Hand-over note after the visit to an equipment rental firm in rice country.

They hire out by the day to small growers and can't find drivers. They want a driverless six-row riding rice transplanter that also places fertilizer beside the rows. A person must still be able to sit on it and drive it. We would build 200 a year. Hirers hit stones, run it into banks and hose it down. The firm's fitters repair it at the field edge with hand tools.

What it must do:
- Plant rows 300 mm apart from standard seedling mats, 580 x 280 mm and up to 7 kg wet. Hill spacing selectable from 140 to 180 mm, depth from 15 to 30 mm.
- Plant at 1.2 m/s with hills 140 mm apart, in 150 to 250 mm of mud over a firm pan. 350 mm clear under the middle.
- Carry a 100 kg rider, 60 kg of fertilizer and six spare mats besides those being planted. Spread up to 300 kg/ha.
- Turn into the next pass in one swing.
- Carry the planting gear 600 mm clear of the ground when crossing bunds.
- Stand laden on a 10 degree ramp with the engine off. One stop control must halt travel and planting.
- Work four hours on one filling. The fields have no mains. Electrics 12 V, like the rest of the fleet.
- Fit their trailer and shed: 3.6 m long, 2.55 m wide (the road limit), 2.7 m high, 1,000 kg dry.
- Have its drives guarded to ISO 4254-1.

They will pay 45,000 euros, so it must cost us no more than 25,000 to build. We are farm-machinery fabricators with a small machine shop. Tooling for the whole machine is capped at 200,000 euros, and we have nobody to hand-fit gears.

## Design

**What the mud and the hirer ask**

I take 860 kg dry as my mass estimate. Twelve mats at the planter (its lanes hold about ten), six spare, 60 kg of fertilizer and the rider bring it to about 1,150 kg. If mud resists with a quarter of that weight, the wheels must push 2.8 kN. At 1.2 m/s and 140 mm, each row needs 1.2/0.14 = 8.6 hills a second, or 514 a minute.

Four hours at about 7 kW is 28 kWh. A battery of that size needs a charger that the fields don't have, so I choose a 15 kW diesel and a 13 litre tank. A stepped gearbox would need its own shifting and clutch actuators. A hydrostatic unit with a servo on its swash plate gives the controller forward, reverse and stop in one device.

**Driving wheels that turn 65 degrees**

Passes lie 1.8 m apart, so turning into the next one means a radius of 0.9 m. On a 1,080 wheelbase the inner front wheel must turn about 65 degrees, more than ordinary driveshaft joints like. I therefore take the drive down through each kingpin with two bevel stages. This also puts the front shafts at 545 mm, 220 above the wheel centres. The lowest point in the middle is the end of the steering shaft, at 423. The lower bevel cases by the wheels do run in deep mud, so they are sealed.

With one stage in the gearbox, one at the rear and one on the planter, that makes seven. All seven share one sand-cast A356 case. One pattern then serves 1,400 castings a year, where a die would eat into the tooling money. Most shafts are bright 22 mm hexagon bar in hexagon-bore bearings, so they need no splines or keyways. Cross pins, collars and spacers hold them endways.

The propeller shaft turns ten times as fast as the 900 mm rear wheels. Its 180 N m gives 180 x 10/0.45 = 4.0 kN at the ground, against 2.8. At 300 rpm the machine rolls at 1.41 m/s. Front and rear gearing give the same ground speed. The rear has no differential: both wheels pull together, and a side clutch lets the inner one go in a turn.

The rear axles get 32 mm hexagon. A wheel carries about 3.5 kN, 47 mm outside its bearing. With a quarter of that sideways at the tyre's foot, the moment is 0.55 kN m, or 160 MPa. In 22 mm bar it would be 500, too much for a turning shaft. Full drive adds 4.0/2 x 0.45 = 0.9 kN m of torque, about 150 MPa in shear, so the rear axles' fatigue life has to be worked out with both. The front axles are still 22, with the wheel 87 mm out. They see about 170 MPa from 2.2 kN of weight alone, about 330 with a quarter of that sideways. When the floats take the planter's weight, 2.6 kN some 0.75 m behind the rear axle, each front wheel gains up to 2.6 x 0.75/1.08/2 = 0.9 kN, and the 330 becomes 330 x 3.1/2.2 = 465. These are the shafts I trust least. They must go to 32 mm too, which brings the 465 down to 465 x (22/32)³ = 151 MPa. The parts as they stand don't take it: a 32 mm hexagon measures 37 over its corners and the crown wheel's hub 33, and the bearing's 72 mm seat would break into the case's screw threads. A larger crown wheel, and a case and cover machined for bigger bearings and seals, have to be worked out.

The tyres are solid rubber, because hirers would puncture air tyres. The rear ones run midway between two rows.

**Steering for a receiver or a person**

I could steer with a separate valve and cylinder, but then the handwheel needs a second path. Instead a 10 N m hollow motor sits under the wheel, and both work the same 60 N m hydraulic booster. Its pinion and internal sector, 18:132, give 440 N m at the pitman shaft, or about 370 at the two knuckles straight ahead. I expect to need 300. At full lock the inner knuckle's lever shrinks to about 64 mm. If each knuckle still asks 150 there, the pitman shaft needs about 520, more than its 440. A booster of at least 75 N m must go in, and stiff mud there needs a test. Two antennas 1,840 apart give the heading: 10 mm of error between them is 0.3 degrees.

**Lifting without tipping**

A single swinging arm would tip the mats as it rises. Parallel links, 695 long, keep the planter level. With mats it weighs about 265 kg, which asks 2.6 kN x 0.695 = 1.8 kN m with the links level. The 40 mm cylinder pushes 16.3 kN at 130 bar on a 135 mm horn: 2.2 kN m. At the top 1.85 stands against 1.5, and the bottom is similar. A small cylinder levels the planter about its input shaft. The seedling platform, some 130 kg with mats and 140 mm off centre, asks 180 N m; the cylinder gives about 720 even when it pulls.

**Planting 600 hills a minute**

One crank arm per row would have to beat 514 times a minute. A rotor with two arms halves that, and at 300 rpm it sets 600 hills, 141 mm apart at full speed. Change sprockets of 13, 15, 18 and 22 teeth give 123, 141, 170 and 207 mm.

The claw must dip 20 degrees at the mat and 70 in the mud. Non-circular gears would do it but need special cutting. I use five equal round gears of 23 teeth, module 2, set 3.5 off centre, which an ordinary hob cuts. Eccentric gears need play where their centres part, and nobody here can hand-fit them. So a sprung plunger on a cam holds each arm to one tooth flank from mat to mud.

The platform shuttles 280 mm, 28 per rotor turn. Two arms then take 14 mm each, the width of a claw. At each end of the stroke a cam steps the feed belts by one bite.

For stones, a safety clutch slips at 45 N m. That is 90 at the slower planter shafts and 3.9 kN in a chain that breaks at 8.9. Claws are hardened stainless blades on two screws each.

**Fertilizer and spare mats**

A hopper across the back would stand between the seat and the top of the lanes, where mats go in. I put one on each flank near the rear axle, each holding about 35 kg. Under each are three rollers of about 17 cm³ a turn, and a blower carries the granules to openers 45 mm beside the rows. Six trays stand on two racks, whose rear posts also carry the antenna bar.

**Making, wiring and mending it**

Frame and deck are sawn tube and laser-cut plate, welded. Gear and chain cases are sand-cast with draft, then milled at faces and bores. Hood, floor, front deck and lanes are thermoformed ASA. Floats, hoppers, console and fuel tank are rotomoulded HDPE, which suits closed hollow shapes. Engine, hydraulics, clutches, bevel gears, bearings and all electronics but the controller's board are bought.

The levelling cylinder's hoses and the planter's leads run beside the right lower link, with slack at its ends; the fertilizer hoses hang free from the hoppers. The starter leads are clipped outside the left rail, clear of the belts.

The chassis is welded first. Gearbox and axles follow, then steering and engine, links, wheels, deck and covers, racks and hoppers. The planter is built on the bench and hung last on four screws. With its stay unbolted, the engine slides 20 mm back in its slots for a belt change. Two hatches with thumb screws open on the battery and the oil filler.

**Check against the brief**

The model that follows is still without the changes I call for in this note. It can't be released until the front axles, the guards, the stronger booster, the added change sprockets, the seat switch and the radio stop are in, the front tyres' lugs are narrower, and the brake is out of the tyre's way.

- Rows and mats: met. Hill spacing: missed at 180. The steps are 123, 141, 170 and 207 mm before wheel slip, which closes the hills up; a change takes a spanner, a hexagon key and another chain. Sprockets of 17, 19 and 21 teeth must be added: 19 gives 179 without slip, 17 and 21 give 144 and 178 with a tenth lost.
- Depth: the hangers slide 25 mm, set for 12 to 37; to be tested in mud.
- Speed: 1.41 m/s without slip, 1.27 with a tenth lost; to be tested.
- Clearance: met, 423 mm in the middle. Mud depth: within the floats' range, from 83 mm above the tyres' feet upward; grip in 250 mm to be tested.
- Rider, six spare mats and fertilizer: missed. Places and volume suffice, but the front axles are too thin; their life is to be tested once they are thicker.
- Fertilizer rate: met by calculation, 390 kg/ha at full speed: 6 x 17 cm³ x 60 rpm = 6.1 l/min over 153 m², at 0.97 kg/l. Urea of 0.75 kg/l only just reaches 300, so its rate is to be tested.
- Turn: to the left met on geometry, 0.80 to 0.89 m; slip to be tested. To the right missed: at full lock the right front tyre's lugs overlap the brake's housing by about 3 mm, so that corner needs more room. The brake must move back along the propeller shaft, to a seat that has still to be worked out. The edge of the gearbox's bevel case then lies 40 mm from the tyre's middle plane. Lugs 78 wide would pass it by only 40 - 39 = 1 mm, so they must go to 70, which leaves 40 - 35 = 5.
- Bund crossing: met, about 0.80 m under the openers.
- Ramp: 1,150 x 9.81 x sin 10° x 0.045 = 88 N m at the brake, before gear friction helps; it holds 250. Met.
- Stop: met with a rider. The button cuts the drives' supply, so the engine stops, the brake falls in and the planting clutch opens. With nobody aboard: missed until the radio stop is in.
- Four hours: about 2.3 l/h expected from 13 litres; to be tested. 12 V: met.
- Size: met, about 3.2 m long raised, 2.36 m wide over the fertilizer hoses, 2.39 m high. Mass: met on the 860 kg estimate; to be weighed.
- Guarding: missed. The take-off chain and the cardan shaft's tubes are covered, and the belts toward wheel and ground. The cardan joints, the propeller shaft and the planter's jack shaft, cross shaft, feed cam and shuttle screw lie open. They need guards before hire; how these clear the joints' swing and the platform's stroke has to be worked out.
- Banks and hosing: not shown. The tube guards' strength has to be worked out, and the sealing of switches, terminal and relay box tested.
- Field repair: claws, belts and change sprockets need only hand tools. Pressed gears and bearings need more, so pullers or exchange units have to be settled.
- Cost and tooling: not costed; a priced parts list and tooling quotes are needed before release. The shared bevel case, hexagon bar, sand castings and thermoformed covers serve both.

I also leave out a seat switch, clutches for pairs of rows and an adjustable cross feed. The first matters most on a machine that drives itself. It must go into the stop button's circuit for ridden work, bridged while the machine stands with the planting clutch open, or the engine would die whenever the rider gets up to load mats. A radio stop must go in with it for work with nobody aboard.

design.py (build123d, millimetres) builds the pieces and their assembly, and ends with product, the parts list, where each made piece names the folder of its shop programs. Part 1 of 7:

FILE: design.py
"""Driverless six-row riding rice transplanter with a fertilizer hopper on each flank.

x points forward, y to the machine's left; the rear axle stands at x = 0. Drawn with the planter raised.
"""
import functools
import math
from bisect import bisect
from collections import defaultdict
from contextlib import contextmanager
from itertools import accumulate

from build123d import *


X, Y, Z = Vector(1, 0, 0), Vector(0, 1, 0), Vector(0, 0, 1)
SIDES = {"left": 1, "right": -1}


def slant(degrees):
    """The direction that rises so many degrees from straight ahead."""
    return X.rotate(Axis.Y, -degrees)


# Wheels
REAR_D, REAR_W, REAR_TRACK, REAR_LUGS, REAR_DISC_D, REAR_DISC_T, REAR_RIM = 900, 50, 1200, 12, 798, 8, 22
FRONT_D, FRONT_W, FRONT_TRACK, FRONT_LUGS, FRONT_DISC_D, FRONT_DISC_T, FRONT_RIM = 650, 78, 1080, 16, 535, 5, 35
WHEELBASE = 1080
FRONT_HUB, REAR_HUB, FRONT_HUB_D, REAR_HUB_D, FRONT_FLANGE = 86, 92, 50, 60, (88, 8)
SPOKE_D, SPOKE_ANGLES, GUSSET, FRONT_RIB, FRONT_RIBS = 22, range(60, 360, 90), (230, 23, 8), (250, 45, 5), 6  # gusset and rib: reach, height at the hub, thickness

# Chassis
RAIL_W, RAIL_H, RAIL_Y, RAIL_TOP, RAIL_REAR, RAIL_FRONT = 40, 80, 264, 740, -80, 1850
RAIL_IN, RAIL_OUT, RAIL_LOW = RAIL_Y - RAIL_W / 2, RAIL_Y + RAIL_W / 2, RAIL_TOP - RAIL_H
PLATE, BEAM_WALL, HANGER_T = 8, 5, 20
AXLE_BEAM, AXLE_BEAM_X, RAM_X = 60, 230, 650
CRADLE_Z, CRADLE_T = 491, 5

# Shafts, bearings and cases
HEX, AXLE_HEX, HEX_PRESS, HEX_SLIP = 22, 32, -0.03, 0.1
BEARING_D, BEARING_W, AXLE_BEARING_D, AXLE_BEARING_W, PORT = 52, 15, 72, 17, 40
NECK_BEARING_D, NECK_BEARING_W, NECK_PILOT, NECK_PORT = 62, 16, 5, 50  # the outer one stands proud of its neck, as a pilot
BEARING_SEAT, AXLE_BEARING_SEAT, NECK_SEAT, PORT_SEAT = BEARING_D - 0.03, AXLE_BEARING_D - 0.04, NECK_BEARING_D - 0.03, PORT - 0.08
LEAD_IN, DOWEL, NECK_DOWELS, RING_DOWEL, LUG = 0.5, 8, [(-40, 0), (40, 0)], 12, 20
FLANGE_D, BOSS_D, BOLT_SQUARE, AXLE_SQUARE = 100, 108, 56, 76
WALL, DRAFT, STOCK = 6, 2, 2
GEARBOX_HALF, GEARBOX_ROOM, FINAL_HALF, FINAL_ROOM, FINAL_Y = 60, 36, 45, 20, 475
HANGER_Y = FINAL_Y - FINAL_HALF - HANGER_T
AXLE_INNER, AXLE_OUTER, TRUMPET, AXLE_SEAL = FINAL_ROOM + AXLE_BEARING_W, 87, 99, (45, 62, 8)  # from the final case's joint face; shaft, bore, width
INPUT_STAGE, FRONT_STAGE, FINAL_STAGE, BEVEL, SECTOR = (2, 18, 72), (3, 18, 65), (2.5, 18, 90), (4, 15, 30), (3, 18, 132)  # module, teeth, teeth
INPUT_SPAN, FRONT_SPAN, FINAL_SPAN = (m * (a + b) / 2 for m, a, b in (INPUT_STAGE, FRONT_STAGE, FINAL_STAGE))
SECTOR_SPAN = SECTOR[0] * (SECTOR[2] - SECTOR[1]) / 2
BEVEL_RIM, BEVEL_FLOOR, BEVEL_BOSS, BEVEL_NECK, BEVEL_ROOM, BEVEL_FACE, CROWN_TOE = 42, 46, 66, 108, 76, 20, 24.1  # from the cones' apex
BEVEL_SEAT, PINION_BACK, PINION_STOP, NECK_OUTER = 69, 65, 45, BEVEL_NECK + NECK_PILOT - NECK_BEARING_W
COVER_D, COVER_T, COVER_HUB, COVER_PCD, COVER_PILOT, COVER_PLUGS = 190, 10, 22, 172, 154, [(-64, 0), (64, 0)]
FLOOR_PAD, FLOOR_THREAD, LEVEL_PLUG = 5, 15, 88  # the boss's blind threads run into pads on the floor; the filler and level plug lies at the apex's height
SHAFT_PIN, COLLAR_LONG, COLLAR_PIN, NECK_PIN = 6, 22, 13, (BEVEL_SEAT + NECK_BEARING_W + NECK_OUTER) / 2  # a collar's pin stands so far off its thrust face
PINION_PINS, YOKE_SOCKET, YOKE_PIN, SLIP_PIN, SPROCKET_PIN, SPOOL_SOCKET, SPOOL_PIN = [NECK_PIN - PINION_STOP], 33, 44.5, 45, 12, 30, 12
SWIVEL_D, SLEEVE_D, SLEEVE_TAIL, BUSH_WALL, BUSH_LONG, SWIVEL_SEAL = 50, 82, 76, 3, 27, (60, 72, 8)
SLEEVE_START, SWIVEL_SHOULDER, GREASE_AT, SWIVEL_FACE, SLEEVE_END = 18, 26, 40, 62, 110  # from the spigot's foot
SWIVEL_GROOVE = SLEEVE_END + 2 * BUSH_WALL + 0.1
SWIVEL_END = SWIVEL_GROOVE + 7.4
CLUTCH_LONG, BRAKE_LONG = 50, 85
SHAFT_Z, KINGPIN_Y, KINGPIN_COTTER = 545, RAIL_OUT + PLATE + BEVEL_NECK, 9
LAY_X, LAY_GAP = WHEELBASE - FRONT_SPAN, (-1, 10)
HST_X, PROP_Y = LAY_X - INPUT_SPAN, -GEARBOX_HALF - BEVEL_NECK
FINAL_RISE = math.degrees(math.asin((SHAFT_Z - REAR_D / 2) / FINAL_SPAN))
CROSS_X = FINAL_SPAN * slant(FINAL_RISE).X
CRANK_X, CRANK_Z, HST_LONG = 1530, 650, 110
PULLEY_Y, PULLEY_D, PULLEY_W, GROOVES, BELT_GUARD_X = 191, 118, 35, (10, 25), (960, 1190, 1270)
MOUNT_H, ENGINE_FEET = 30, [(x, y) for x in (-160, 160) for y in (-200, 150)]
ENGINE_Y, ENGINE_SLIDE, BELL_FACE, BELT_Y = -15, 20, 175, PULLEY_Y + PULLEY_W / 2
RADIATOR_Y, RADIATOR_BOLTS = 223, (CRANK_X - 60, CRANK_X + 60)  # its fan stands 55 off the engine's end wall
TIE_EYE, TIE_SPAN, TIE_EYE_W = Vector(102, 0, -10), 140, 30  # the engine stay's rear eye, from the crankshaft
TIE_SPACER = BELT_Y - TIE_EYE_W / 2 - ENGINE_Y - BELL_FACE
JOCKEY_PIVOT, JOCKEY_ARM, JOCKEY_RISE, JOCKEY_W, JOCKEY_PEG, JOCKEY_SEAT = Vector(1440, RAIL_OUT, 536), 100, 21, 36, 22, 55
JOCKEY = JOCKEY_PIVOT + slant(180 - JOCKEY_RISE) * JOCKEY_ARM
LEAD_CLIPS_Y, LEAD_Z = (235, 150), 760  # the battery leads cross over the belt guard, on the rack member
PTO_Z, PTO_PLATES, PTO_JOINT_X, SPROCKET_X, YOKE_LONG, SLIP_LONG = 700, (310, 370, 520), 190, 546, 70, 40
CHAIN_PITCH, CHAIN_HALF, SPROCKET, LARGE_SPROCKET = 9.525, 4.1, 15, 30
PTO_SPAN, CHAIN_ROLLER_D, CHAIN_GUARD_SCREWS = Vector(0, -PROP_Y, PTO_Z - SHAFT_Z), 38, [(60, -26), (58, -58)]
CHAIN_GUARD, CHAIN_GUARD_W = (-58, -100, 275, 54), 43

# Steering
COLUMN_X, BOOSTER_H, MOTOR_Z, MOTOR_H, HANDWHEEL_D, HANDWHEEL_Z = 1065, 140, 1200, 70, 380, 1350
PITMAN_X, PITMAN_PIN, KNUCKLE_PIN, PITMAN_SWING = COLUMN_X + SECTOR_SPAN, (175, 20), (120, 80), 42  # 65 degrees at the inner wheel, 42 at the outer
PITMAN_T, SECTOR_T, SECTOR_R, SECTOR_HALF, SECTOR_SPOKE, SECTOR_DROP, PITMAN_COTTER = 10, 15, 218, 53, 24, 60, 560
TIE_Z, SPOOL_LONG = FRONT_D / 2 + BEVEL_NECK + PLATE, SECTOR_DROP + PLATE + 5
TIE_LONG = math.hypot(PITMAN_X + PITMAN_PIN[0] - WHEELBASE - KNUCKLE_PIN[0], KINGPIN_Y + KNUCKLE_PIN[1] - PITMAN_PIN[1])

# Lift
LINK, LINK_RISE, LINK_GAP, HORN, TOWER_Y, TOWER_T = 695, 33, 230, 135, 130, 10
LIFT_SWING, LIFT_WORK = 68, 59  # the floats come down to 83 over the tyres' feet, and work at about 180
LOW_PIVOT = Vector(188, 0, 746)
TOP_PIVOT, LINK_WAY = LOW_PIVOT + Z * LINK_GAP, slant(180 - LINK_RISE)
LOW_HITCH, TOP_HITCH, HORN_PIN = LOW_PIVOT + LINK_WAY * LINK, TOP_PIVOT + LINK_WAY * LINK, TOP_PIVOT + slant(270 - LINK_RISE) * HORN
PIN, TOP_TUBE, ROLL_SWING, ROLL_RAM_Z, ROLL_RAM_Y = 20, 40, 6, 1300, (100, -195)

# Deck and covers
MEMBER_W, MEMBER_H, MEMBER_X, NOSE_X = 40, 50, (770, 1320), 1830
DECK_Z, PANEL = RAIL_TOP + MEMBER_H, 4
FLOOR_Z, FLOOR_Y, EDGE_Y, TUBE, BEND_R = DECK_Z + PANEL, 620, 880, 28, 60
EDGE_Z, EDGE_KNEE = DECK_Z - TUBE / 2, 1400
STEP_X, STEP_Z, STEP_KNEE = (730, 1150), 520, 660
FLOOR_SCREWS = [(x, y) for x in (MEMBER_X[0], MEMBER_X[1] - 10) for y in (-560, -340, 340, 560)]
SIDE_SCREWS = [(MEMBER_X[0], 660), (MEMBER_X[0], 830), (MEMBER_X[1], 660)]
SEAT_X, SEAT_Z, SEAT_FRAME_X, SHELF_T = 500, 1040, (335, 670), 4
SEAT_BOLTS = [(SEAT_X + x, y) for x in (-130, 150) for y in (-218, 218)]
SHELF_BOLTS, STEERING_BOLTS = (360, 650), (1030, 1260)
BATTERY_AT, BATTERY, CONTROLLER_AT, VALVE_AT = (505, 385), (238, 130, 200), (425, -385), (625, -385)
RELAY_X, RELAY_BOLT, LAMP_AT, DASH_WAY, DECK_WAY = 190, 85, (155, 260), (1150, -150), (1280, 735)
COOLER, COOLER_SCREWS = Plane((450, 2 - RAIL_IN - SHELF_T, 1008), X, -Y), [(-60, 0), (60, 0)]
BOARD, BOARD_HOLES = (140, 100), (130, 90)
BOARD_OUTPUTS, BOARD_SUPPLY, BOARD_KEY, BOARD_CAN, BOARD_STOP = [(x, -35) for x in range(-53, 60, 10)], (-63.5, -17), (-52, 0), (60, 18), (60, 5)
CABLE_BEND = 3.5  # diameters
CONSOLE_Z, CONSOLE_FRONT, CONSOLE_SCREWS = 1170, MEMBER_X[1] - 1, [(x, y) for x in (1090, 1260) for y in (-100, 100)]
CONSOLE = [(FLOOR_Z - 5, 200, 985), (880, 206, 983), (960, 218, 977), (1040, 244, 957), (1110, 264, 934), (CONSOLE_Z + 5, 256, 938)]  # height, half width, rear
TERMINAL_AT, STOP_AT, KEY_AT, LEVER_AT, PEDAL_AT = (1205, 0), (1130, -150), (1225, -185), (1140, 155), (1095, -390)
HOOD = [(1323, 290, 505), (1420, 308, 515), (1520, 315, 495), (1650, 300, 425), (1890, 262, 335)]  # x, half width, top over the floor
HOOD_FULL, HOOD_DOMES, HOOD_FOOT, HOOD_WALL, HOOD_FIX_X = 2.6, (55, 130), -20, 3, 1520
VENT_X, VENT_Z, VENT_H, VENT_RISE, GLUE = (1405, 1645), (70, 130, 190), 45, 24, 0.15
DUCT_X, DUCT_Y, DUCT_H, DUCT_SCREWS = (1378, 1680), 208, 252, [(1366, 255), (1692, 265)]
TANK_X, TANK_Y, TANK_W, TANK_Z, STRAP_T = (420, 750), -765, 180, (660, 930), 5

# Racks and antennas
POST_X, POST_Y, POST_D, POST_TOP = (MEMBER_X[1], 1650), 770, 32, 2270
RACK_TOP, RACK_MID, FOOT_BOLT = 1990, 1510, 40
TRAY, TRAY_X, TRAY_Y, TRAY_Z, TRAY_WALL, TRAY_ARM = (640, 330, 45), 1484, 968, (1040, 1365, 1690), 3, 20
BAR, ANTENNA_Y, SOCKET_D, SOCKET_BOLTS = 30, 920, 40, (-105, -40)
NOSE_SCREWS = [(x, s * y) for x, y in ((MEMBER_X[1] + 11, 450), (POST_X[1], 450), (NOSE_X, 400)) for s in (1, -1)]

# Fertilizer
HOOP_X, HOOP_Y, HOOP_TOP, BAND_Z = (-110, 530), 1123, 1625, 1430
AIR_X, AIR_Z, AIR_D, AIR_TAILS = -20, 965, 50, (760, 700, 640)
AIR_WALL, HOSE_SEAT, CHEEK_BOLTS = 5, 12, (AIR_X - 28, AIR_X + 28)
BASE_Z, BASE_T, BASE_Y = 1080, 2.5, (EDGE_Y + TUBE / 2, HOOP_Y + TUBE / 2)
BLOWER_X, BLOWER_Z, BLOWER_OUTLET = 340, BASE_Z - 65, (95, 82)
HOPPER_X, HOPPER_Y, HOPPER, HOPPER_WALL = 210, 1010, (570, 224, 360), 4
HINGE_X, HINGE_STUD, HINGE_LEAVES = (-150, 150), 18, ((108, -45, 1.5), (111.8, -16.5, 3))  # on hopper and lid: half width, height from the rim, draft
METER, METER_PITCH, METER_AXIS, METER_D, METER_BOLT, METER_MOTOR_X = (70, 90, 90), 170, 58, 50, 35, -45
METER_SCREWS = [(k * METER_PITCH + s * 24, s * METER_BOLT) for k in (-1, 0, 1) for s in (1, -1)]

# Planter
ROW, ROWS, STROKE = 300, 6, 280
ROW_Y = [(k - (ROWS - 1) / 2) * ROW for k in range(ROWS)]
CASE_Y, FEED_CASE_Y = {"right": -2 * ROW, "middle": 0, "left": 2 * ROW}, -ROW
CASE_SPAN, CASE_HALF, CASE_ROOM, CASE_BOLTS, CASE_DIP, FEED_RISE = 233, 36, 12, (-55, 0, 55), 10, 22
CASE_R, CASE_BELLY, CASE_BOSS, CASE_SAG, SUN_SCREWS = 37.5, 13, 18, 9, 50
ROTOR = Vector(-1065, 0, 1062)
CROSS = ROTOR + slant(-CASE_DIP) * CASE_SPAN
JACK = CROSS + slant(FEED_RISE) * CASE_SPAN
HEADSTOCK_Y, HITCH_X = 70, JACK.X + BEVEL_NECK + PLATE + SWIVEL_FACE
INPUT_JOINT_X = HITCH_X - SWIVEL_FACE + SWIVEL_END + 49
RAM_BOSS = 18
ROLL_ARM_X = HITCH_X - 2 * RAM_BOSS - 20.4
ROLL_RAM_ENDS = [Vector((HITCH_X + ROLL_ARM_X) / 2, y, ROLL_RAM_Z) for y in ROLL_RAM_Y]
BEAM, BEAM_X, BEAM_Z, BEAM_HALF = 50, -765, 1040, 900
# Five equal eccentric gears swing each claw from 20 degrees down at the mat to 70 in the mud
ROTOR_M, ROTOR_TEETH, ECCENTRIC, IDLER_R, SUN_CLOCK, ARM_DIP, ROTOR_ANGLE = 2, 23, 3.5, 46.5, -145, 36, -70
ARM_R, GEAR_D = 2 * IDLER_R, ROTOR_M * (ROTOR_TEETH + 2)
ROTOR_FACE, ROTOR_LID, ROTOR_ROOM, ROTOR_HUB, ROTOR_BOSS, GEAR_W, CAM_PIN = 66, 10, 12, 36, 55, 11, 46  # outward from the middle of the drive case
SUN_FLANGE, GEAR_BLANK = CASE_HALF + 6, GEAR_D + 2 * ECCENTRIC + 1
ROTOR_SCREWS = [(x, y) for x in (-IDLER_R, IDLER_R) for y in (-40, 40)]
# Eccentric gears need play where their centres part. From mat to mud a sprung plunger on a cam holds each arm to one flank, claw up
ROTOR_THINNING, BIAS_CAM_D, BIAS_THROW, BIAS_CLOCK, BIAS_PIN, BIAS_ROOM = 0.12, 24, 5, 145, 11.5, 34
PLUNGER_D, PLUNGER_LONG, PLUNGER_FLOOR, PLUNGER_DEEP, PLUNGER_PLUG, BARREL_END = 18, 30, 3, 24, 60, 71
BIAS_SPRING_D, BIAS_WIRE, BIAS_COILS, BIAS_FREE = 13.5, 2, 15, 66  # 114 to 186 N
ARM_FACE, ARM_DEEP, ARM_ROOM, ARM_EAR = 160, 38, 31, 41
CLAW_TIP, CLAW_W, CLAW_SEAT, CLAW_SCREWS, NOSE_END, NOSE_WALL = 139, 14, 3, (62, 84), 100, 44
ROD_D, ROD_DROP, ROD_DEEP, TAPPET_D = 8, 12, ARM_FACE - ROW / 2, 4
CAM_LOW, CAM_HIGH, CAM_CORNER, CAM_DWELL, CAM_RISE, CAM_CLOCK = 14, 29, 3.1, 30, 120, 214  # radii; degrees after the drop, and from the rotor's line
ROD_STROKE, BUFFER_LONG, GLAND_LONG = 15, 8, 8  # the buffer stops the rod 3 before its tappet would strike the cam
ROD_BACK = math.sqrt((CAM_HIGH + TAPPET_D / 2) ** 2 - ROD_DROP ** 2)
ROD_OUT = ROD_BACK - ROD_STROKE
SPRING_D, SPRING_WIRE, SPRING_FITTED, SPRING_FREE = 11.5, 1.1, 20, 48
LIP, SLOPE = Vector(-905, 0, 1089), 52
UP_SLOPE, OFF_SLOPE = slant(SLOPE), slant(SLOPE + 90)
BITE, SHIM, SHIMS = 14, 2, 2  # none to four shims under the rail set the bite from 18 to 10
LIP_W, LIP_T, LIP_DROP, LIP_SCREW, TRACK, SHOE_T = 50, 4, 5, 13, 25, 20
SHOE_N = LIP_T - LIP_DROP - TRACK + SHOE_T / 2
JACK_U, JACK_N = (JACK - LIP).dot(UP_SLOPE), (JACK - LIP).dot(OFF_SLOPE)
PLATFORM_HALF, SIDE_T, LANE_T, LANE_START, LANE_KNEE, LANE_R, LANE_END, DIVIDER = ROWS * ROW / 2, 6, 3, 25, 700, 600, 1010, 30
LOW_BAR, HIGH_BAR, TOP_BAR_ANGLE, PLATFORM_BAR, LANE_SCREW = 67.5, 622.5, 33, 25, 100
BAR_WALL, LOW_BAR_WALL = 2.5, 4  # the low bar takes most of the shuttle's push
LANE_HEAD, LANE_SINK = 8.4, 0.2  # the screws lie under the face that the mats slide on
GUIDE_N, GUIDE_POST_Y, GUIDE_STOP_Y, HOOK_W, HOOK_BOLT, HOOK_BRACKET_T = -80, 800, 770, 40, 23.5, 15
SHUTTLE_END = STROKE / 2 + 3  # the screw reverses before a hook meets its stop
HOOK_Y, SHOE_Y = GUIDE_STOP_Y - SHUTTLE_END - HOOK_W / 2, (-600, 0, 600)
ROLLER_U, ROLLER_D, BELT_W, FEED_TOE, FEED_FINGER, FEED_STEP, LEVER_T = (130, 430), 80, 110, 138, 64, 20, 10  # a step of 20 degrees feeds one bite
FEED_LEVER_Y, NUT_Y, JACK_PLATES_Y, RAIL_STAY_Y = -570, 576, (-728, 740), (-835, -235, 235, 835)
STAY_N, GUARD_Y, JACK_END = 177, 1080, 380
STRUT, NUT_PLATE_T, STRUT_APEX = (20, 50, 3), 12, Vector(JACK_U, JACK_N + 53)  # two box struts, wide along the stroke, meet over the nut
LOW_STRUT, HIGH_STRUT = Vector(LOW_BAR + 2, -PLATFORM_BAR) - STRUT_APEX, Vector(HIGH_BAR - PLATFORM_BAR, -PLATFORM_BAR / 2) - STRUT_APEX
FLOAT_Z, FLOAT_H, FLOAT_PIVOT, FLOAT_STOP, FLOAT_LUG_Y, OPENER_Y = 860, 50, Vector(-930, 0, 946), 90, 80, ROW / 2 + 45
FLOAT_DROOP, FLOAT_SWING = 5, 9  # in the air a float hangs nose down; at the right depth it lies level
STUB_TOP, CUFF_GRIP, CUFF_SOCKET = 34, 30, 12  # an opener's pipe stands free for the hose's cuff and clip
MAT = (580, 280, 22)

# Materials and finishes
S235, S355, C45, CRMO, CASE_STEEL = "mild steel S235", "structural steel S355", "steel C45", "alloy steel 42CrMo4", "case-hardening steel 16MnCr5"
A356, AL_SHEET, AL_PROFILE = "aluminium A356", "aluminium 5052-H32", "aluminium 6063-T6"
POM, STAINLESS, BLADE_STEEL = "acetal (POM)", "stainless steel 304", "stainless steel 420"
WHITE, BLACK, RED, ZINC = "#f0f0ea paint", "#1c1d20 paint", "#c4143c paint", "zinc steel"
WHITE_PLASTIC, RED_PLASTIC, GREY_PLASTIC, DARK_PLASTIC, BLACK_PLASTIC = "#f0f0ea plastic", "#c4143c plastic", "#5a6272 plastic", "#36454f plastic", "#18191c plastic"


# ---------------------------------------------------------------- features

pieces, makers, features, working = {}, {}, {}, []


def piece(material, finish, **words):
    """Enters a piece in the parts list under its function's name, with the features that a shop has to cut."""
    def enter(make):
        name = make.__name__[5:].replace("_", " ").capitalize()
        pieces[name] = {"material": material, "finish": finish, **words, **({} if "bought" in words else {"folder": make.__name__[5:]})}

        @functools.cache
        @functools.wraps(make)
        def built():
            working.clear()
            part = make()
            features[make.__name__] = list(working)
            tapped = [{"male": False, "d": f["d"], "pitch": PITCH[f["d"]], "from": f["at"], "to": f["at"] + f["along"] * f["depth"]} for f in working if f.get("tap")]
            if tapped and "bought" in words:
                pieces[name]["threads"] = tapped
            return part
        makers[name] = built
        return built
    return enter


PITCH = {3: 0.5, 4: 0.7, 5: 0.8, 6: 1, 8: 1.25, 10: 1.5, 12: 1.75, 16: 2, 20: 1.5, 15.875: 2.309}
RIVET_NUTS = {5: (7, 10, 5.5), 6: (9, 13, 6.5), 8: (11, 15, 8)}  # thread: hole, depth as set, length of thread


def note(kind, **sizes):
    working.append({"kind": kind, **sizes})


def at(point=(0, 0, 0), z=Z, x=None):
    """The place at a point whose own z (and x) point as given."""
    z = Vector(z).normalized()
    x = Vector(x) if x is not None else Y if abs(z.X) > 0.999 else X
    return Location(Plane(point, x - z * x.dot(z), z))


def polar(r, degrees):
    return r * math.cos(math.radians(degrees)), r * math.sin(math.radians(degrees))


def square(side, x=0, y=0, other=None):
    return [(x + a * side / 2, y + b * (other or side) / 2) for a, b in ((-1, -1), (1, -1), (1, 1), (-1, 1))]


def mirrored(half):
    """An outline from its half on +y."""
    return [*half, *((p[0], -p[1], *p[2:]) for p in half[::-1] if p[1])]


def rounded_path(points, radii, closed):
    """Lines through the points, with an arc of its radius at each corner."""
    corners = []
    for k, (p, r) in enumerate(zip(points, radii)):
        if r <= 0 or not closed and k in (0, len(points) - 1):
            corners.append([p])
            continue
        a, b = (points[k - 1] - p).normalized(), (points[(k + 1) % len(points)] - p).normalized()
        half = math.acos(a.dot(b)) / 2
        corners.append([p + a * (r / math.tan(half)), p + (a + b).normalized() * (r / math.sin(half) - r), p + b * (r / math.tan(half))])
    edges = []
    for k, corner in enumerate(corners):
        ahead = corners[(k + 1) % len(corners)][0]
        if len(corner) == 3:
            edges.append(Edge.make_three_point_arc(*corner))
        if (closed or k < len(corners) - 1) and (ahead - corner[-1]).length > 1e-5:
            edges.append(Edge.make_line(corner[-1], ahead))
    return Wire(edges)


def outline(corners, r=0, inset=0):
    """A sketch through corners (x, y) or (x, y, radius), set in by inset."""
    if sum(a[0] * b[1] - a[1] * b[0] for a, b in zip(corners, [*corners[1:], corners[0]])) < 0:
        corners = corners[::-1]
    given, points, radii = [Vector(*c[:2]) for c in corners], [], []
    for k, (p, c) in enumerate(zip(given, corners)):
        a, b = Z.cross(p - given[k - 1]).normalized(), Z.cross(given[(k + 1) % len(given)] - p).normalized()
        radius = c[2] if len(c) > 2 else r
        points.append(p + (a + b) * (inset / (1 + a.dot(b))))
        radii.append(radius and radius - inset * math.copysign(1, a.cross(b).Z))
    return Face(rounded_path(points, radii, True))


def rect(x0, y0, x1, y1, r=0):
    return outline([(x0, y0), (x1, y0), (x1, y1), (x0, y1)], r)


def disc(d, x=0, y=0):
    return Face(Wire.make_circle(d / 2, Plane((x, y, 0))))


def hexagon(flats):
    return outline([polar(flats / math.sqrt(3), a) for a in range(0, 360, 60)])


def hull(circles, grow=0):
    """A sketch like a belt round circles (x, y, radius), which are listed anticlockwise; one with a radius under 0 presses on its back."""
    circles, runs = [(Vector(x, y), r + grow) for x, y, r in circles], []
    for (p, r), (q, s) in zip(circles, [*circles[1:], circles[0]]):
        runs.append((q - p).normalized().rotate(Axis.Z, -math.degrees(math.acos((r - s) / (q - p).length))))
    edges = []
    for k, ((p, r), (q, s)) in enumerate(zip(circles, [*circles[1:], circles[0]])):
        a, b = runs[k - 1], runs[k]
        wrap = math.degrees(math.atan2(a.cross(b).Z, a.dot(b))) % 360 - 360 * (r < 0)
        edges += [Edge.make_three_point_arc(p + a * r, p + a.rotate(Axis.Z, wrap / 2) * r, p + b * r), Edge.make_line(p + b * r, q + b * s)]
    return Face(Wire(edges))


SIDE_VIEW, END_VIEW = Plane.XZ, Plane.YZ  # sketches in (x, z) grow toward -y; sketches in (y, z) toward +x


def pad(sketches, z0, z1, on=Plane.XY, taper=0, mode=Mode.ADD):
    """Extrudes sketches from z0 to z1 of a plane."""
    faces = [(on.location * Pos(0, 0, z0)) * s for s in (sketches if isinstance(sketches, list) else [sketches])]
    if taper:
        return add([drafted(f, on.z_dir * (z1 - z0), taper) for f in faces], mode=mode)
    return extrude(faces, abs(z1 - z0), on.z_dir * math.copysign(1, z1 - z0), mode=mode)


def drafted(face, reach, taper):
    """A prism whose sides lean in from its foot."""
    prism, way = Solid.extrude(face, reach), reach.normalized()
    return prism.draft([f for f in prism.faces() if abs(f.normal_at().dot(way)) < 0.5], Plane(face.center(), z_dir=way), taper)


def cut(sketches, z0, z1, on=Plane.XY):
    pad(sketches, z0, z1, on, mode=Mode.SUBTRACT)


def pan(sketch, z0, z1, taper, edge, on=Plane.XY):
    """A drafted body from z0 to z1 whose far edge is rounded."""
    reach = on.z_dir * (z1 - z0)
    solid = drafted((on.location * Pos(0, 0, z0)) * sketch, reach, taper)
    return solid.fillet(edge, solid.faces().sort_by(Axis((0, 0, 0), reach))[-1].edges())


def plate(sketch, t, windows=()):
    """A laser-cut plate on z = 0."""
    pad(sketch, 0, t)
    if windows:
        cut(list(windows), 0, t)
    note("sheet", t=t, line=[(0, 0), (1, 0)])


def folded(line, t, y0, y1, r=None, free=0):
    """Sheet that is folded along a line in (x, z); the metal lies left of the line. free: how much further a spring is bent than it sits."""
    points, r = [Vector(*p) for p in line], r or (t if t < 3 else 1.5 * t)
    normals = [Z.cross(b - a).normalized() for a, b in zip(points, points[1:])]
    under, over = [], []
    for p, a, b in zip(points, [normals[0], *normals], [*normals, normals[-1]]):
        q, turn = p + (a + b) * (t / (1 + a.dot(b))), round(a.cross(b).Z, 6)
        under.append((p.X, p.Y, turn and r + t * (turn > 0)))
        over.append((q.X, q.Y, turn and r + t * (turn < 0)))
    pad(outline(under + over[::-1]), -y0, -y1, SIDE_VIEW)
    note("sheet", t=t, line=line, r=r, free=free)


def stock(z0, z1, **section):
    """A sawn length of bar or tube along z."""
    kind, wall = section["type"], section.get("wall", 0)
    if kind == "hex":
        pad(hexagon(section["af"]), z0, z1)
    elif kind in ("round", "tube"):
        pad(disc(section["d"]), z0, z1)
        if wall:
            cut(disc(section["d"] - 2 * wall), z0, z1)
    elif kind == "rect":
        pad(outline(square(section["w"], other=section["h"])), z0, z1)
    elif kind == "angle":
        pad(outline([(0, 0), (section["w"], 0), (section["w"], wall), (wall, wall), (wall, section["h"]), (0, section["h"])]), z0, z1)
    else:
        section["r"] = wall
        pad(outline(square(section["w"], other=section["h"]), wall), z0, z1)
        cut(outline(square(section["w"], other=section["h"]), inset=wall), z0, z1)
    note("saw", section=section, z0=z0, z1=z1)


def bent(points, d, wall=0, r=BEND_R):
    """Tube or rod, bent through the points."""
    points = [Vector(p) for p in points]
    start = Plane(points[0], z_dir=points[1] - points[0])
    ring = Face(Wire.make_circle(d / 2, start), [Wire.make_circle(d / 2 - wall, start)] if wall else [])
    sweep(ring, rounded_path(points, [r] * len(points), False))
    note("bend", points=points, d=d, wall=wall, r=r)


def spun(corners, mode=Mode.ADD):
    """Revolves an outline in (radius, z)."""
    revolve(SIDE_VIEW.location * outline(corners), Axis.Z, mode=mode)


def turned(z0, outside, inside=(), edge=0.5, ground=()):
    """A turned piece from z0 up; outside and inside are steps (diameter, up to z). Both ends have lead-in chamfers. ground."""
    def side(steps, way, spare=0):
        levels = [z0, *(z for _, z in steps)]
        points = [(d / 2 + way * spare * (d in ground), z) for (d, _), low, high in zip(steps, levels, levels[1:]) for z in (low, high)]
        (r0, low), (r1, high) = points[0], points[-1]
        return [(r0 - way * edge, low), (r0, low + edge), *points[1:-1], (r1, high - edge), (r1 - way * edge, high)]
    outer, inner = side(outside, 1), side(inside, -1) if inside else []
    spun(outer + (inner[::-1] or [(0, outer[-1][1]), (0, z0)]))
    note("turn", outer=side(outside, 1, 0.12), inner=inner and side(inside, -1, 0.12))
    for steps in (outside, inside):
        for (d, high), low in zip(steps, [z0, *(z for _, z in steps)]):
            if d in ground:
                note("grind", d=d, z0=low, z1=high, inside=steps is inside)


def drill(d, points, z0, z1, on=Plane.XY, tap=False, ream=False, blind=False):
    """Holes that enter at z0 of a plane and end at z1. Under a blind thread the core hole runs on for three pitches."""
    way = math.copysign(1, z1 - z0)
    cut([disc(d, *p) for p in points], z0, z1, on)
    if blind and tap:
        cut([disc(round(d - PITCH[d] + 0.01, 1), *p) for p in points], z1, z1 + way * 3 * PITCH[d], on)
    for p in points:
        note("hole", d=d, at=on.from_local_coords((*p, z0)), along=on.z_dir * way, depth=abs(z1 - z0), tap=tap, ream=ream, blind=blind)


def nut_holes(d, points, z0, z1, on=Plane.XY):
    """Holes for rivet nuts, in a wall that is too thin to tap."""
    drill(RIVET_NUTS[d][0], points, z0 + math.copysign(0.5, z0 - z1), z1, on)
    for p in points:
        note("nut", d=d, place=at(on.from_local_coords((*p, z0)), on.z_dir * (z0 - z1)))


def countersunk(d, head, points, z0, z1, on=Plane.XY):
    """Holes with a 90 degree seat for the screw's head."""
    for p in points:
        drill(d, [p], z0, z1, on)
        working[-1]["head"] = head
        add(Solid.make_cone(head / 2, 1, head / 2 - 1, Plane(working[-1]["at"], z_dir=working[-1]["along"])), mode=Mode.SUBTRACT)


def pocket(sketches, z0, z1, on=Plane.XY, through=False):
    """Milled pockets or windows, entered at z0 of a plane."""
    cut(sketches, z0, z1, on)
    for sketch in sketches if isinstance(sketches, list) else [sketches]:
        note("pocket", face=(on.location * Pos(0, 0, z0)) * sketch, along=on.z_dir * math.copysign(1, z1 - z0), depth=abs(z1 - z0), through=through)


def seat(d, points, z0, z1, on=Plane.XY, lead=LEAD_IN):
    """Bored H7 seats, with a lead-in."""
    cut([disc(d, *p) for p in points], z0, z1, on)
    for p in points:
        note("seat", d=d, at=on.from_local_coords((*p, z0)), along=on.z_dir * math.copysign(1, z1 - z0), depth=abs(z1 - z0), lead=lead)
        if lead:
            add(Solid.make_cone(d / 2 + lead, d / 2 - lead, 2 * lead, Plane(working[-1]["at"], z_dir=working[-1]["along"])), mode=Mode.SUBTRACT)


def face_off(z, way, on=Plane.XY):
    """Mills away the stock beyond z of a plane, on that side."""
    cut(disc(1200), z, z + way * 20, on)
    note("face", at=on.from_local_coords((0, 0, z)), along=on.z_dir * -way)


def broach(flats, z0, z1):
    cut(hexagon(flats), z0, z1)
    note("broach", section={"type": "hex", "af": flats}, z0=z0, z1=z1)


def keyway(wide, reach, z0, z1):
    """Broached toward +x."""
    cut(rect(0, -wide / 2, reach, wide / 2), z0, z1)
    note("broach", section={"type": "keyway", "w": wide, "to": reach}, z0=z0, z1=z1)


def gear_outline(m, n, backlash, tip=None):
    """Involute teeth of 20 degrees, one of them on +x."""
    pitch = m * n / 2
    base, root, tip = pitch * math.cos(math.radians(20)), pitch - 1.25 * m, tip or pitch + m
    roll = lambda r: math.degrees(math.tan(a := math.acos(min(base / r, 1))) - a)
    half = lambda r: math.degrees((math.pi * m / 2 - backlash) / 2 / pitch) + roll(pitch) - roll(r)
    radii, edges = (max(base, root), (max(base, root) + tip) / 2 - 0.15 * m, tip), []
    for k in range(n):
        spot = lambda r, side, tooth=k: Vector(*polar(r, tooth * 360 / n + side * half(r)))
        edges += [Edge.make_line(spot(root, -1), spot(base, -1))] if root < base else []
        edges += [Edge.make_three_point_arc(*(spot(r, -1) for r in radii)), Edge.make_line(spot(tip, -1), spot(tip, 1))]
        edges += [Edge.make_three_point_arc(*(spot(r, 1) for r in radii[::-1]))]
        edges += [Edge.make_line(spot(base, 1), spot(root, 1))] if root < base else []
        edges += [Edge.make_line(spot(root, 1), spot(root, -1, k + 1))]
    return Wire(edges)


def teeth(m, n, z0, z1, offset=0, thinning=None):
    """Hobs the tooth gaps into a blank. An eccentric gear's rim is milled round its offset centre first."""
    if offset:
        note("rim", d=m * (n + 2), at=Vector(offset, 0, z0 if z0 < 1 else z1), along=Z if z0 < 1 else -Z, depth=z1 - z0)
    thinning = thinning or 0.08 * m
    cut(Pos(offset, 0) * Face(Wire.make_circle(m * n), [gear_outline(m, n, thinning, m * (n / 2 + (1 if offset else 1.1)))]), z0, z1)
    note("hob", m=m, n=n, z0=z0, z1=z1, backlash=thinning, offset=offset)


def formed(skin, wall, low, high):
    """A thermoformed shell: skin(0) less skin(wall), trimmed to a box."""
    tool = skin(wall)
    add(skin(0))
    add(tool, mode=Mode.SUBTRACT)
    pad(rect(*low[:2], *high[:2]), low[2], high[2], mode=Mode.INTERSECT)
    note("form", tool=tool, wall=wall)


def hollow(skin, wall):
    """A rotomoulded body: skin(0) less skin(wall)."""
    outer, inner = skin(0), skin(wall)
    add(outer)
    add(inner, mode=Mode.SUBTRACT)
    note("roto", outer=outer, volume=outer.volume - inner.volume)


def tub(circles, room, lugs, bosses, wall=WALL, extra=(), inside=None):
    """A cast half case under its joint face z = 0, with stock there. lugs and bosses: (x, y, diameter, depth)."""
    shape = lambda grow: hull(circles, grow) if len(circles) > 1 else disc(2 * (circles[0][2] + grow), *circles[0][:2])
    add(pan(shape(wall), STOCK, -room - wall, DRAFT, wall + 2))
    for x, y, d, deep in lugs:
        root = Vector(x, y) + (Vector(min(max(x, min(circles)[0]), max(circles)[0]), 0) - Vector(x, y)).normalized() * d / 2
        add(pan(hull([(x, y, d / 2), (root.X, root.Y, 0.6 * d)]), STOCK, -deep, DRAFT, 1.5))
    for x, y, d, deep in bosses:
        add(pan(disc(d, x, y), -room - 0.5, -deep, DRAFT, 1.5))
    for solid in extra:
        add(solid)
    add(pan(inside or shape(0), STOCK, -room, DRAFT, 2), mode=Mode.SUBTRACT)


def arch(x, half, high, slope):
    """The hood's outline across x: a superellipse whose sides lean in from their feet by slope."""
    lean, turns = min(slope * high, 0.6 * half), [k * math.pi / 400 for k in range(401)]
    rise = [math.sin(t) ** (2 / HOOD_FULL) if 0 < k < 400 else 0 for k, t in enumerate(turns)]
    fine = [Vector(x, (half - lean * r) * math.copysign(abs(math.cos(t)) ** (2 / HOOD_FULL), math.cos(t)), HOOD_FOOT + high * r) for t, r in zip(turns, rise)]
    run = [0, *accumulate((b - a).length for a, b in zip(fine, fine[1:]))]
    spots = [(bisect(run, s := run[-1] * k / 12) - 1, s) for k in range(1, 12)]
    points = [fine[0], *(fine[i] + (fine[i + 1] - fine[i]) * ((s - run[i]) / (run[i + 1] - run[i])) for i, s in spots), fine[-1]]
    ways = [Vector(0, -lean, way * high).normalized() * (run[-1] / 12) for way in (1, -1)]
    return Wire([Edge.make_spline(points, ways, parameters=list(range(13)), scale=False), Edge.make_line(fine[-1], fine[0])])


def dome(row, depth):
    """Rows that close an end over depth."""
    x, half, high = row
    return [(x + depth * (1 - math.sqrt(1 - f * f)), half * f, high * f) for f in (0.12, 0.2, 0.3, 0.4, 0.5, 0.6, 0.7, 0.8, 0.87, 0.93, 0.97, 0.99, 1)]


def even(rows, count):
    """Rows at even steps, on curves that pass through the given ones and never overshoot them."""
    steps = [math.hypot(b[0] - a[0], max(abs(v - u) for u, v in zip(a[1:], b[1:]))) for a, b in zip(rows, rows[1:])]
    rates = [[(v - u) / h for u, v in zip(a, b)] for a, b, h in zip(rows, rows[1:], steps)]
    slopes = [rates[0], *([2 * p * q / (p + q) if p * q > 0 else 0 for p, q in zip(a, b)] for a, b in zip(rates, rates[1:])), rates[-1]]
    out = []
    for i in range(count):
        s, k = i * sum(steps) / (count - 1), 0
        while k < len(steps) - 1 and s > steps[k]:
            s, k = s - steps[k], k + 1
        t, h = s / steps[k], steps[k]
        out.append([(1 + 2 * t) * (1 - t) ** 2 * a + t * (1 - t) ** 2 * h * p + t * t * (3 - 2 * t) * b + t * t * (t - 1) * h * q for a, b, p, q in zip(rows[k], rows[k + 1], slopes[k], slopes[k + 1])])
    return out


@functools.cache
def hood_skin(inset):
    """The hood's outer shape as a solid, set in by so much."""
    given = [(x, half, top - HOOD_FOOT) for x, half, top in HOOD]
    rows, sections = even([*dome(given[0], HOOD_DOMES[0]), *given[1:-1], *dome(given[-1], -HOOD_DOMES[1])[::-1]], 40), []
    for before, (x, *sizes), after in zip([rows[0], *rows], rows, [*rows[1:], rows[-1]]):
        slopes = [(b - a) / (after[0] - before[0]) for a, b in zip(before[1:], after[1:])]
        shift = inset * slopes[0] / math.hypot(1, slopes[0])
        half, high = (size + slope * shift - inset * math.hypot(1, slope) for size, slope in zip(sizes, slopes))
        sections.append(arch(x + shift, half, high, math.tan(math.radians(DRAFT)) * min(math.hypot(1, slopes[0]), 4)))
    return Solid.make_loft(sections)


# ---------------------------------------------------------------- standard parts

HEADS = {3: (5.5, 2.5), 4: (7, 3), 5: (8.5, 4), 6: (10, 5), 8: (13, 6), 10: (16, 8)}


@functools.cache
def make_cap_screw(d, long):
    with BuildPart() as part:
        pad(disc(d), -long, 0)
        pad(disc(HEADS[d][0]), 0, d)
        cut(hexagon(HEADS[d][1]), d / 2, d)
    return part.part


@functools.cache
def make_hex_bolt(d, long):
    with BuildPart() as part:
        pad(disc(d), -long, 0)
        pad(hexagon(HEADS[d][0]), 0, {6: 4, 8: 5.3, 10: 6.4}[d])
    return part.part


@functools.cache
def make_button_screw(d, long):
    with BuildPart() as part:
        spun([(0, -long), (d / 2, -long), (d / 2, 0), (0.875 * d, 0), (0.875 * d, 0.15 * d), (0.38 * d, 0.55 * d), (0, 0.55 * d)])
        cut(hexagon(0.6 * d), 0.2 * d, d)
    return part.part


@functools.cache
def make_tapping_screw(d, long):
    with BuildPart() as part:
        spun([(0, -long), (d / 2, -long), (d / 2, 0), (0.98 * d, 0), (0.98 * d, 0.74 * d, 0.4 * d), (0, 0.74 * d)])
        cut(rect(-d / 2, -0.5, d / 2, 0.5), 0.4 * d, d)
        cut(rect(-0.5, -d / 2, 0.5, d / 2), 0.4 * d, d)
    return part.part


@functools.cache
def make_countersunk_screw(d, long):
    with BuildPart() as part:
        spun([(0, -long), (d / 2, -long), (d / 2, -0.62 * d), (1.12 * d, 0), (0, 0)])
        cut(hexagon(0.6 * d), -0.4 * d, 0)
    return part.part


def shoulder_screw(d, long, thread, reach, head, high):
    """ISO 7379: the shoulder stands on z = 0."""
    turned(-reach, [(thread, 0), (d - 0.05, long), (head, long + high)])
    cut(hexagon(d / 2), long + high / 2, long + high)


def male(d, long):
    return [{"male": True, "d": d, "pitch": PITCH[d], "from": [0, 0, 0], "to": [0, 0, -long]}]


def nut(d, flats, high, collar=0):
    pad(hexagon(flats), 0, high)
    if collar:
        pad(disc(0.9 * flats), high, high + collar)
    cut(disc(d), 0, high + collar)


def rivet_nut(d, closed=0):
    """As set; its flush head and the fold behind the wall stay undrawn"""
    hole, deep, thread = RIVET_NUTS[d]
    pad(disc(hole), -deep - closed, 0)
    cut(disc(d + 0.8), thread - deep, 0)
    drill(d, [(0, 0)], thread - deep, -deep - max(closed - 1, 0), tap=True)


def circlip(groove, outside, t):
    pad(disc(outside), 0, t)
    cut(disc(groove), 0, t)
    cut(rect(0, -2, outside, 2), 0, t)


def ring(outside, bore, z0, z1):
    pad(disc(outside), z0, z1)
    cut(bore, z0, z1)


def race(outside, parting, bore, wide):
    """The outer ring, or with a bore the inner one; the row of balls is drawn as a rib on it"""
    rib = lambda r, play: [(r, 0), (r, wide / 3 - play), (r + 2, wide / 3 - play), (r + 2, 2 * wide / 3 + play), (r, 2 * wide / 3 + play), (r, wide)]
    spun([*rib(parting / 2, 0), (0, wide), (0, 0)] if bore else [*rib(parting / 2 + 0.05, 0.05), (outside / 2, wide), (outside / 2, 0)])
    if bore:
        cut(hexagon(bore), 0, wide)


def lip_seal(shaft, bore, wide):
    """Its back lies on z = 0."""
    r, rim = shaft / 2, bore / 2
    spun([(rim, 0), (rim, wide), (rim - 1.5, wide), (rim - 1.5, 1.5), (r + 2, 1.5), (r + 1.5, 0.8 * wide), (r, 0.8 * wide), (r, 0.5 * wide), (r + 1, 0)])


@piece(STAINLESS, "steel", bought="sealed closed-end blind rivet nut M5 for plastics, flush head, wall 2-4", grams=2)
def make_rivet_nut_5():
    with BuildPart() as part:
        rivet_nut(5, closed=6)
    return part.part


@piece("steel", ZINC, bought="blind rivet nut M6, flush head, sheet 2.5-5", grams=4)
def make_rivet_nut_6():
    with BuildPart() as part:
        rivet_nut(6)
    return part.part


@piece("steel", ZINC, bought="blind rivet nut M8, flush head, sheet 3-5.5", grams=6)
def make_rivet_nut_8():
    with BuildPart() as part:
        rivet_nut(8)
    return part.part


@piece("steel", ZINC, bought="ISO7040 M6", grams=2)
def make_lock_nut_6():
    with BuildPart() as part:
        nut(6, 10, 5.2, 1.8)
    return part.part


@piece("steel", ZINC, bought="ISO7040 M8", grams=5)
def make_lock_nut_8():
    with BuildPart() as part:
        nut(8, 13, 6.8, 2.4)
    return part.part


@piece("steel", ZINC, bought="ISO7040 M10", grams=10)
def make_lock_nut_10():
    with BuildPart() as part:
        nut(10, 16, 8.4, 3)
    return part.part


@piece("steel", ZINC, bought="ISO4035 M10", grams=6)
def make_jam_nut_10():
    with BuildPart() as part:
        nut(10, 16, 5)
    return part.part


@piece("steel", ZINC, bought="ISO4032 M16", grams=34)
def make_jam_nut_16():
    with BuildPart() as part:
        nut(16, 24, 14.8)
    return part.part


@piece("steel", ZINC, bought="ISO7089 M8", grams=2)
def make_mount_washer():
    with BuildPart() as part:
        ring(16, disc(8.4), 0, 1.6)
    return part.part


@piece(STAINLESS, "steel", bought="ISO 7093 large washer for M6, 18 x 1.6", grams=3)
def make_hopper_washer():
    with BuildPart() as part:
        ring(18, disc(6.4), 0, 1.6)
    return part.part


@piece("steel", ZINC, bought="DIN 6340 thick washer for M10, 28 x 4", grams=16)
def make_axle_washer():
    with BuildPart() as part:
        ring(28, disc(10.5), 0, 4)
    return part.part


@piece("steel", ZINC, bought="ISO10642 M5x20", grams=3)
def make_rail_screw():
    return make_countersunk_screw(5, 20)


@piece(STAINLESS, "steel", bought="ISO 7050 countersunk tapping screw ST4.2 x 13", grams=1.2, threads=[{"male": True, "d": 4.2, "pitch": -1.4, "from": [0, 0, -2.1], "to": [0, 0, -13]}])
def make_lane_screw():
    with BuildPart() as part:
        spun([(0, -13), (2.1, -13), (2.1, -2.1), (LANE_HEAD / 2, 0), (0, 0)])
        cut(rect(-2.2, -0.5, 2.2, 0.5), -1.5, 0)
        cut(rect(-0.5, -2.2, 0.5, 2.2), -1.5, 0)
    return part.part


@piece(STAINLESS, "steel", bought="DIN 464 knurled thumb screw M5 x 16", grams=16, threads=male(5, 16))
def make_thumb_screw():
    with BuildPart() as part:
        turned(-16, [(5, 0), (10, 7.5), (20, 11.5)])
    return part.part


@piece("steel", "blackened steel", bought="ISO4026 M6x45", grams=7)
def make_feed_screw():
    with BuildPart() as part:
        pad(disc(6), -45, 0)
        cut(hexagon(3), -3.5, 0)
    return part.part


GREASE_NIPPLE_D = 6  # thread, major diameter
GREASE_NIPPLE_DEEP = 5.5  # length of the thread
GREASE_NIPPLE_AF = 7  # hexagon, across flats
GREASE_NIPPLE_BODY = 3  # height of the hexagon
GREASE_NIPPLE_ANGLE = 0  # the head's lean from the thread's axis
GREASE_NIPPLE_Z = 3  # height at which the head's axis leaves the thread's
GREASE_NIPPLE_OUT = 0  # along the head's axis to its foot
GREASE_NIPPLE_HEAD = 6.5  # diameter of the head's bead, which the coupler grips
RUBBER_GROMMET_HOLE = 20  # hole in the panel
RUBBER_GROMMET_T = 3  # panel thickness
RUBBER_GROMMET_BORE = 15  # bore, for the cable
RUBBER_GROMMET_OD = 25  # flange diameter
RUBBER_GROMMET_F = 2  # flange thickness, each side
RUBBER_GROMMET_H = 7  # height over all

RUBBER_GROMMET_SKIN = 0  # skin that closes the bore at the outer face, 0 if open


@piece("steel", ZINC, bought="grease nipple M6, DIN 71412 A, straight", grams=3.1, threads=male(6, 5.5))
def make_grease_nipple():
    with BuildPart() as part:
        lean = math.radians(GREASE_NIPPLE_ANGLE)
        along = (math.sin(lean), 0, math.cos(lean))
        Cylinder(GREASE_NIPPLE_D / 2, GREASE_NIPPLE_DEEP, align=(Align.CENTER, Align.CENTER, Align.MAX))
        chamfer(part.edges().group_by(Axis.Z)[0], 0.6)
        with BuildSketch():
            RegularPolygon(GREASE_NIPPLE_AF / 2, 6, major_radius=False, rotation=30)  # a flat faces +x
        extrude(amount=GREASE_NIPPLE_BODY)
        with BuildSketch(Plane(origin=(0, 0, GREASE_NIPPLE_Z), x_dir=(along[2], 0, -along[0]), z_dir=(0, -1, 0))):  # half the head
            f = GREASE_NIPPLE_OUT
            Polygon((0, 0), (3, 0), (3, f), (2.45, f + 1.4), (2.45, f + 2.8), (GREASE_NIPPLE_HEAD / 2, f + 3.8), (GREASE_NIPPLE_HEAD / 2, f + 4.9), (1.6, f + 7.5), (0, f + 7.5), align=None)
        revolve(axis=Axis((0, 0, GREASE_NIPPLE_Z), along))
        with Locations(Plane(origin=(0, 0, GREASE_NIPPLE_Z), x_dir=(along[2], 0, -along[0]), z_dir=along).offset(GREASE_NIPPLE_OUT + 7.5)):
            Cylinder(1, 1, mode=Mode.SUBTRACT)
            with Locations((0, 0, -0.9)):
                Sphere(0.9)  # the ball that closes it
        with Locations((0, 0, -GREASE_NIPPLE_DEEP)):
            Cylinder(1.25, GREASE_NIPPLE_DEEP + GREASE_NIPPLE_Z, align=(Align.CENTER, Align.CENTER, Align.MIN), mode=Mode.SUBTRACT)
    return part.part


@piece("rubber", "black rubber", bought="rubber grommet for a 20 mm hole, 20 x 15, 3 mm panel", grams=2.17, flexible=True)
def make_grommet():
    with BuildPart() as part:
        with Locations((0, 0, RUBBER_GROMMET_F / 2), (0, 0, -RUBBER_GROMMET_T - RUBBER_GROMMET_F / 2)):
            Cylinder(RUBBER_GROMMET_OD / 2, RUBBER_GROMMET_F)
        fillet(part.edges(), 0.4 * RUBBER_GROMMET_F)
        with Locations((0, 0, -RUBBER_GROMMET_T / 2)):
            Cylinder(RUBBER_GROMMET_HOLE / 2, RUBBER_GROMMET_T)  # the groove that the panel sits in
        with Locations((0, 0, RUBBER_GROMMET_F - RUBBER_GROMMET_SKIN)):
            Cylinder(RUBBER_GROMMET_BORE / 2, RUBBER_GROMMET_H - RUBBER_GROMMET_SKIN, align=(Align.CENTER, Align.CENTER, Align.MAX), mode=Mode.SUBTRACT)
        rims = part.edges().filter_by(GeomType.CIRCLE).filter_by(lambda e: abs(e.radius - RUBBER_GROMMET_BORE / 2) < 0.01).sort_by(Axis.Z)
        fillet(rims[:1] if RUBBER_GROMMET_SKIN else rims, 0.2 * RUBBER_GROMMET_F)
    return part.part


P_CLIP = "rubber-lined cable clip 20 x 15 for M6, screw 20 off its axis"  # its legs leave room for a nut
P_CLIP_D = 20  # diameter of the cable, pipe or hose that it holds
P_CLIP_W = 15  # width of the steel band
P_CLIP_T = 1  # thickness of the band
P_CLIP_LINER = 1.8  # thickness of the rubber under the band
P_CLIP_BEND = 1.5  # inner radius of the upper leg's bend
P_CLIP_HOLE = 6.4  # screw hole
P_CLIP_HX = 20  # from the bundle's axis to the screw
P_CLIP_END = 27.5  # from the bundle's axis to the legs' end
P_CLIP_RUN = 8  # straight rubber on the lower leg
P_CLIP_ARC = 298  # how far the rubber goes round the loop
P_CLIP_WIDE = 17.4  # width over the rubber
P_CLIP_LEGS = 2 * P_CLIP_T + 0.2  # over both legs


@piece("zinc steel", ZINC, bought=P_CLIP, grams=13.1)
def make_p_clip_band():
    r, b = P_CLIP_D / 2 + P_CLIP_LINER + P_CLIP_T / 2, P_CLIP_BEND + P_CLIP_T / 2  # to the middle of the band: the loop, the upper leg's bend
    zl, zu = r + P_CLIP_T / 2, 1.5 * P_CLIP_T + 0.2
    fall = math.asin((zl - zu - b) / (r + b))
    xb = (r + b) * math.cos(fall)
    deg = math.degrees(fall)
    with BuildPart() as band:
        with BuildLine(Plane.XZ) as path:
            Line((P_CLIP_END, P_CLIP_T / 2), (0, P_CLIP_T / 2))
            CenterArc((0, zl), r, -90, -270 - deg)
            CenterArc((xb, zu + b), b, 180 - deg, 90 + deg)
            Line((xb, zu), (P_CLIP_END, zu))
        with BuildSketch(Plane(origin=(P_CLIP_END, 0, P_CLIP_T / 2), x_dir=(0, 1, 0), z_dir=(-1, 0, 0))):
            Rectangle(P_CLIP_W, P_CLIP_T)
        sweep(path=path.line)
        with Locations((P_CLIP_HX, 0)):
            Cylinder(P_CLIP_HOLE / 2, 10, mode=Mode.SUBTRACT)
        fillet(band.edges().filter_by(Axis.Z).group_by(Axis.X)[-1], 0.4 * P_CLIP_W)  # the legs' rounded ends
    return band.part


@piece("rubber", "black rubber", bought=P_CLIP, grams=2.8, flexible=True)
def make_p_clip_liner():
    r = P_CLIP_D / 2 + P_CLIP_LINER  # the band's inside
    zl = r + P_CLIP_T
    with BuildPart() as liner:
        with BuildSketch(Plane.YZ) as channel:  # a channel that grips the band's edges
            with Locations((0, (P_CLIP_T + P_CLIP_LINER - 0.8) / 2)):
                Rectangle(P_CLIP_WIDE, P_CLIP_T + P_CLIP_LINER + 0.8)
            with Locations((0, P_CLIP_T / 2)):
                Rectangle(P_CLIP_W + 0.1, P_CLIP_T + 0.1, mode=Mode.SUBTRACT)
            with Locations((0, -0.5)):
                Rectangle(P_CLIP_W - 4, 1.2, mode=Mode.SUBTRACT)
        extrude(amount=P_CLIP_RUN)
        revolve(channel.sketch, axis=Axis((0, 0, zl), (0, 1, 0)), revolution_arc=P_CLIP_ARC)
        split(bisect_by=Plane.XY)  # the screw presses the lips flat on the face below
    return liner.part


@piece("steel", "blackened steel", bought="ISO 7379 shoulder screw 12 x 12, M10", grams=38, threads=male(10, 16))
def make_pivot_screw():
    with BuildPart() as part:
        shoulder_screw(12, 12, 10, 16, 18, 9)
    return part.part


@piece("steel", "blackened steel", bought="ISO 7379 shoulder screw 16 x 20, M12", grams=85, threads=male(12, 18))
def make_ram_screw():
    with BuildPart() as part:
        shoulder_screw(16, 20.4, 12, 18, 24, 11)
    return part.part


@piece("steel", "blackened steel", bought="ISO 7379 shoulder screw 20 x 35, M16", grams=200, threads=male(16, 27))
def make_link_screw():
    with BuildPart() as part:
        shoulder_screw(PIN, 35, 16, 27, 30, 14)
    return part.part


@piece("steel", ZINC, bought="shaft end washer 40 x 10.5 x 4", grams=36)
def make_end_washer():
    with BuildPart() as part:
        ring(40, disc(10.5), 0, 4)
    return part.part


@piece("spring steel", "blackened steel", bought="DIN 471 external circlip 50 x 2", grams=10, flexible=True)
def make_swivel_circlip():
    with BuildPart() as part:
        circlip(47, 58, 2)
    return part.part


@piece("spring steel", "steel", bought="DIN 988 support washer SS 50 x 62 x 3", grams=25)
def make_swivel_washer():
    with BuildPart() as part:
        ring(62, disc(SWIVEL_D + 0.1), 0, BUSH_WALL)
    return part.part


@piece("rubber NBR", "black rubber", bought="double-lip seal 60 x 72 x 8", grams=16)
def make_swivel_seal():
    with BuildPart() as part:
        lip_seal(*SWIVEL_SEAL)
    return part.part


@piece("rubber NBR", "black rubber", bought="double-lip seal 45 x 62 x 8", grams=20)
def make_axle_seal():
    with BuildPart() as part:
        lip_seal(*AXLE_SEAL)
    return part.part


@piece("rubber NBR", "black rubber", bought="double-lip seal 32 x 40 x 5", grams=4)
def make_hub_seal():
    with BuildPart() as part:
        lip_seal(32, PORT, 5)
    return part.part


@piece("steel", "steel", bought="ISO2338 8x20", grams=8)
def make_dowel():
    with BuildPart() as part:
        pad(disc(DOWEL), 0, 20)
    return part.part


@piece("steel", "steel", bought="hollow dowel 12 x 9, bore 9", grams=3)
def make_ring_dowel():
    with BuildPart() as part:
        turned(-5, [(RING_DOWEL + 0.02, 4)], [(9, 4)], 0.4)
    return part.part


@piece("steel", ZINC, bought="oil plug M12 x 10 with bonded seal", grams=18, threads=male(12, 10))
def make_oil_plug():
    with BuildPart() as part:
        turned(-10, [(12, 0), (19, 6)])
        cut(hexagon(6), 0, 6)
    return part.part


@piece("brass", "brass", bought="filler and breather plug M12 x 10 with bonded seal", grams=28, threads=male(12, 10))
def make_breather():
    with BuildPart() as part:
        turned(-10, [(12, 8), (16, 15)])
        pad(hexagon(17), 0, 6)
        cut(disc(5), -10, 11)
    return part.part


@piece("spring steel", "blackened steel", bought="ISO 8752 spring pin 6 x 32", grams=4)
def make_pitman_pin():
    with BuildPart() as part:
        turned(-16, [(6, 16)], [(3.6, 16)], 0.3)
    return part.part


@piece("spring steel", "blackened steel", bought="ISO 8752 spring pin 6 x 36", grams=4.5)
def make_shaft_pin():
    with BuildPart() as part:
        turned(-18, [(SHAFT_PIN, 18)], [(3.6, 18)], 0.3)
    return part.part


@piece("spring steel", "blackened steel", bought="ISO 8752 spring pin 4 x 28", grams=2)
def make_spring_pin():
    with BuildPart() as part:
        turned(-14, [(4, 14)], [(2.4, 14)], 0.3)
    return part.part


@piece("spring steel", "blackened steel", bought="ISO 8752 spring pin 4 x 10", grams=0.6)
def make_cam_pin():
    with BuildPart() as part:
        turned(0, [(4, 10)], [(2.4, 10)], 0.3)
    return part.part


@piece("steel", "steel", bought="ISO2338 4x24", grams=2)
def make_tappet():
    with BuildPart() as part:
        pad(disc(TAPPET_D), 0, 24)
    return part.part


@piece("steel", "steel", bought="ISO2338 12x24", grams=21)
def make_idler_pin():
    with BuildPart() as part:
        pad(disc(12), 0, 24)
    return part.part


@piece("steel", "steel", bought="sealed ball bearing 205, hexagon bore 22, 52 x 15, triple lip", grams=85)
def make_bearing_outer():
    with BuildPart() as part:
        race(BEARING_D, 34, 0, BEARING_W)
    return part.part


@piece("steel", "steel", bought="sealed ball bearing 205, hexagon bore 22, 52 x 15, triple lip", grams=55)
def make_bearing_inner():
    with BuildPart() as part:
        race(BEARING_D, 34, HEX, BEARING_W)
    return part.part
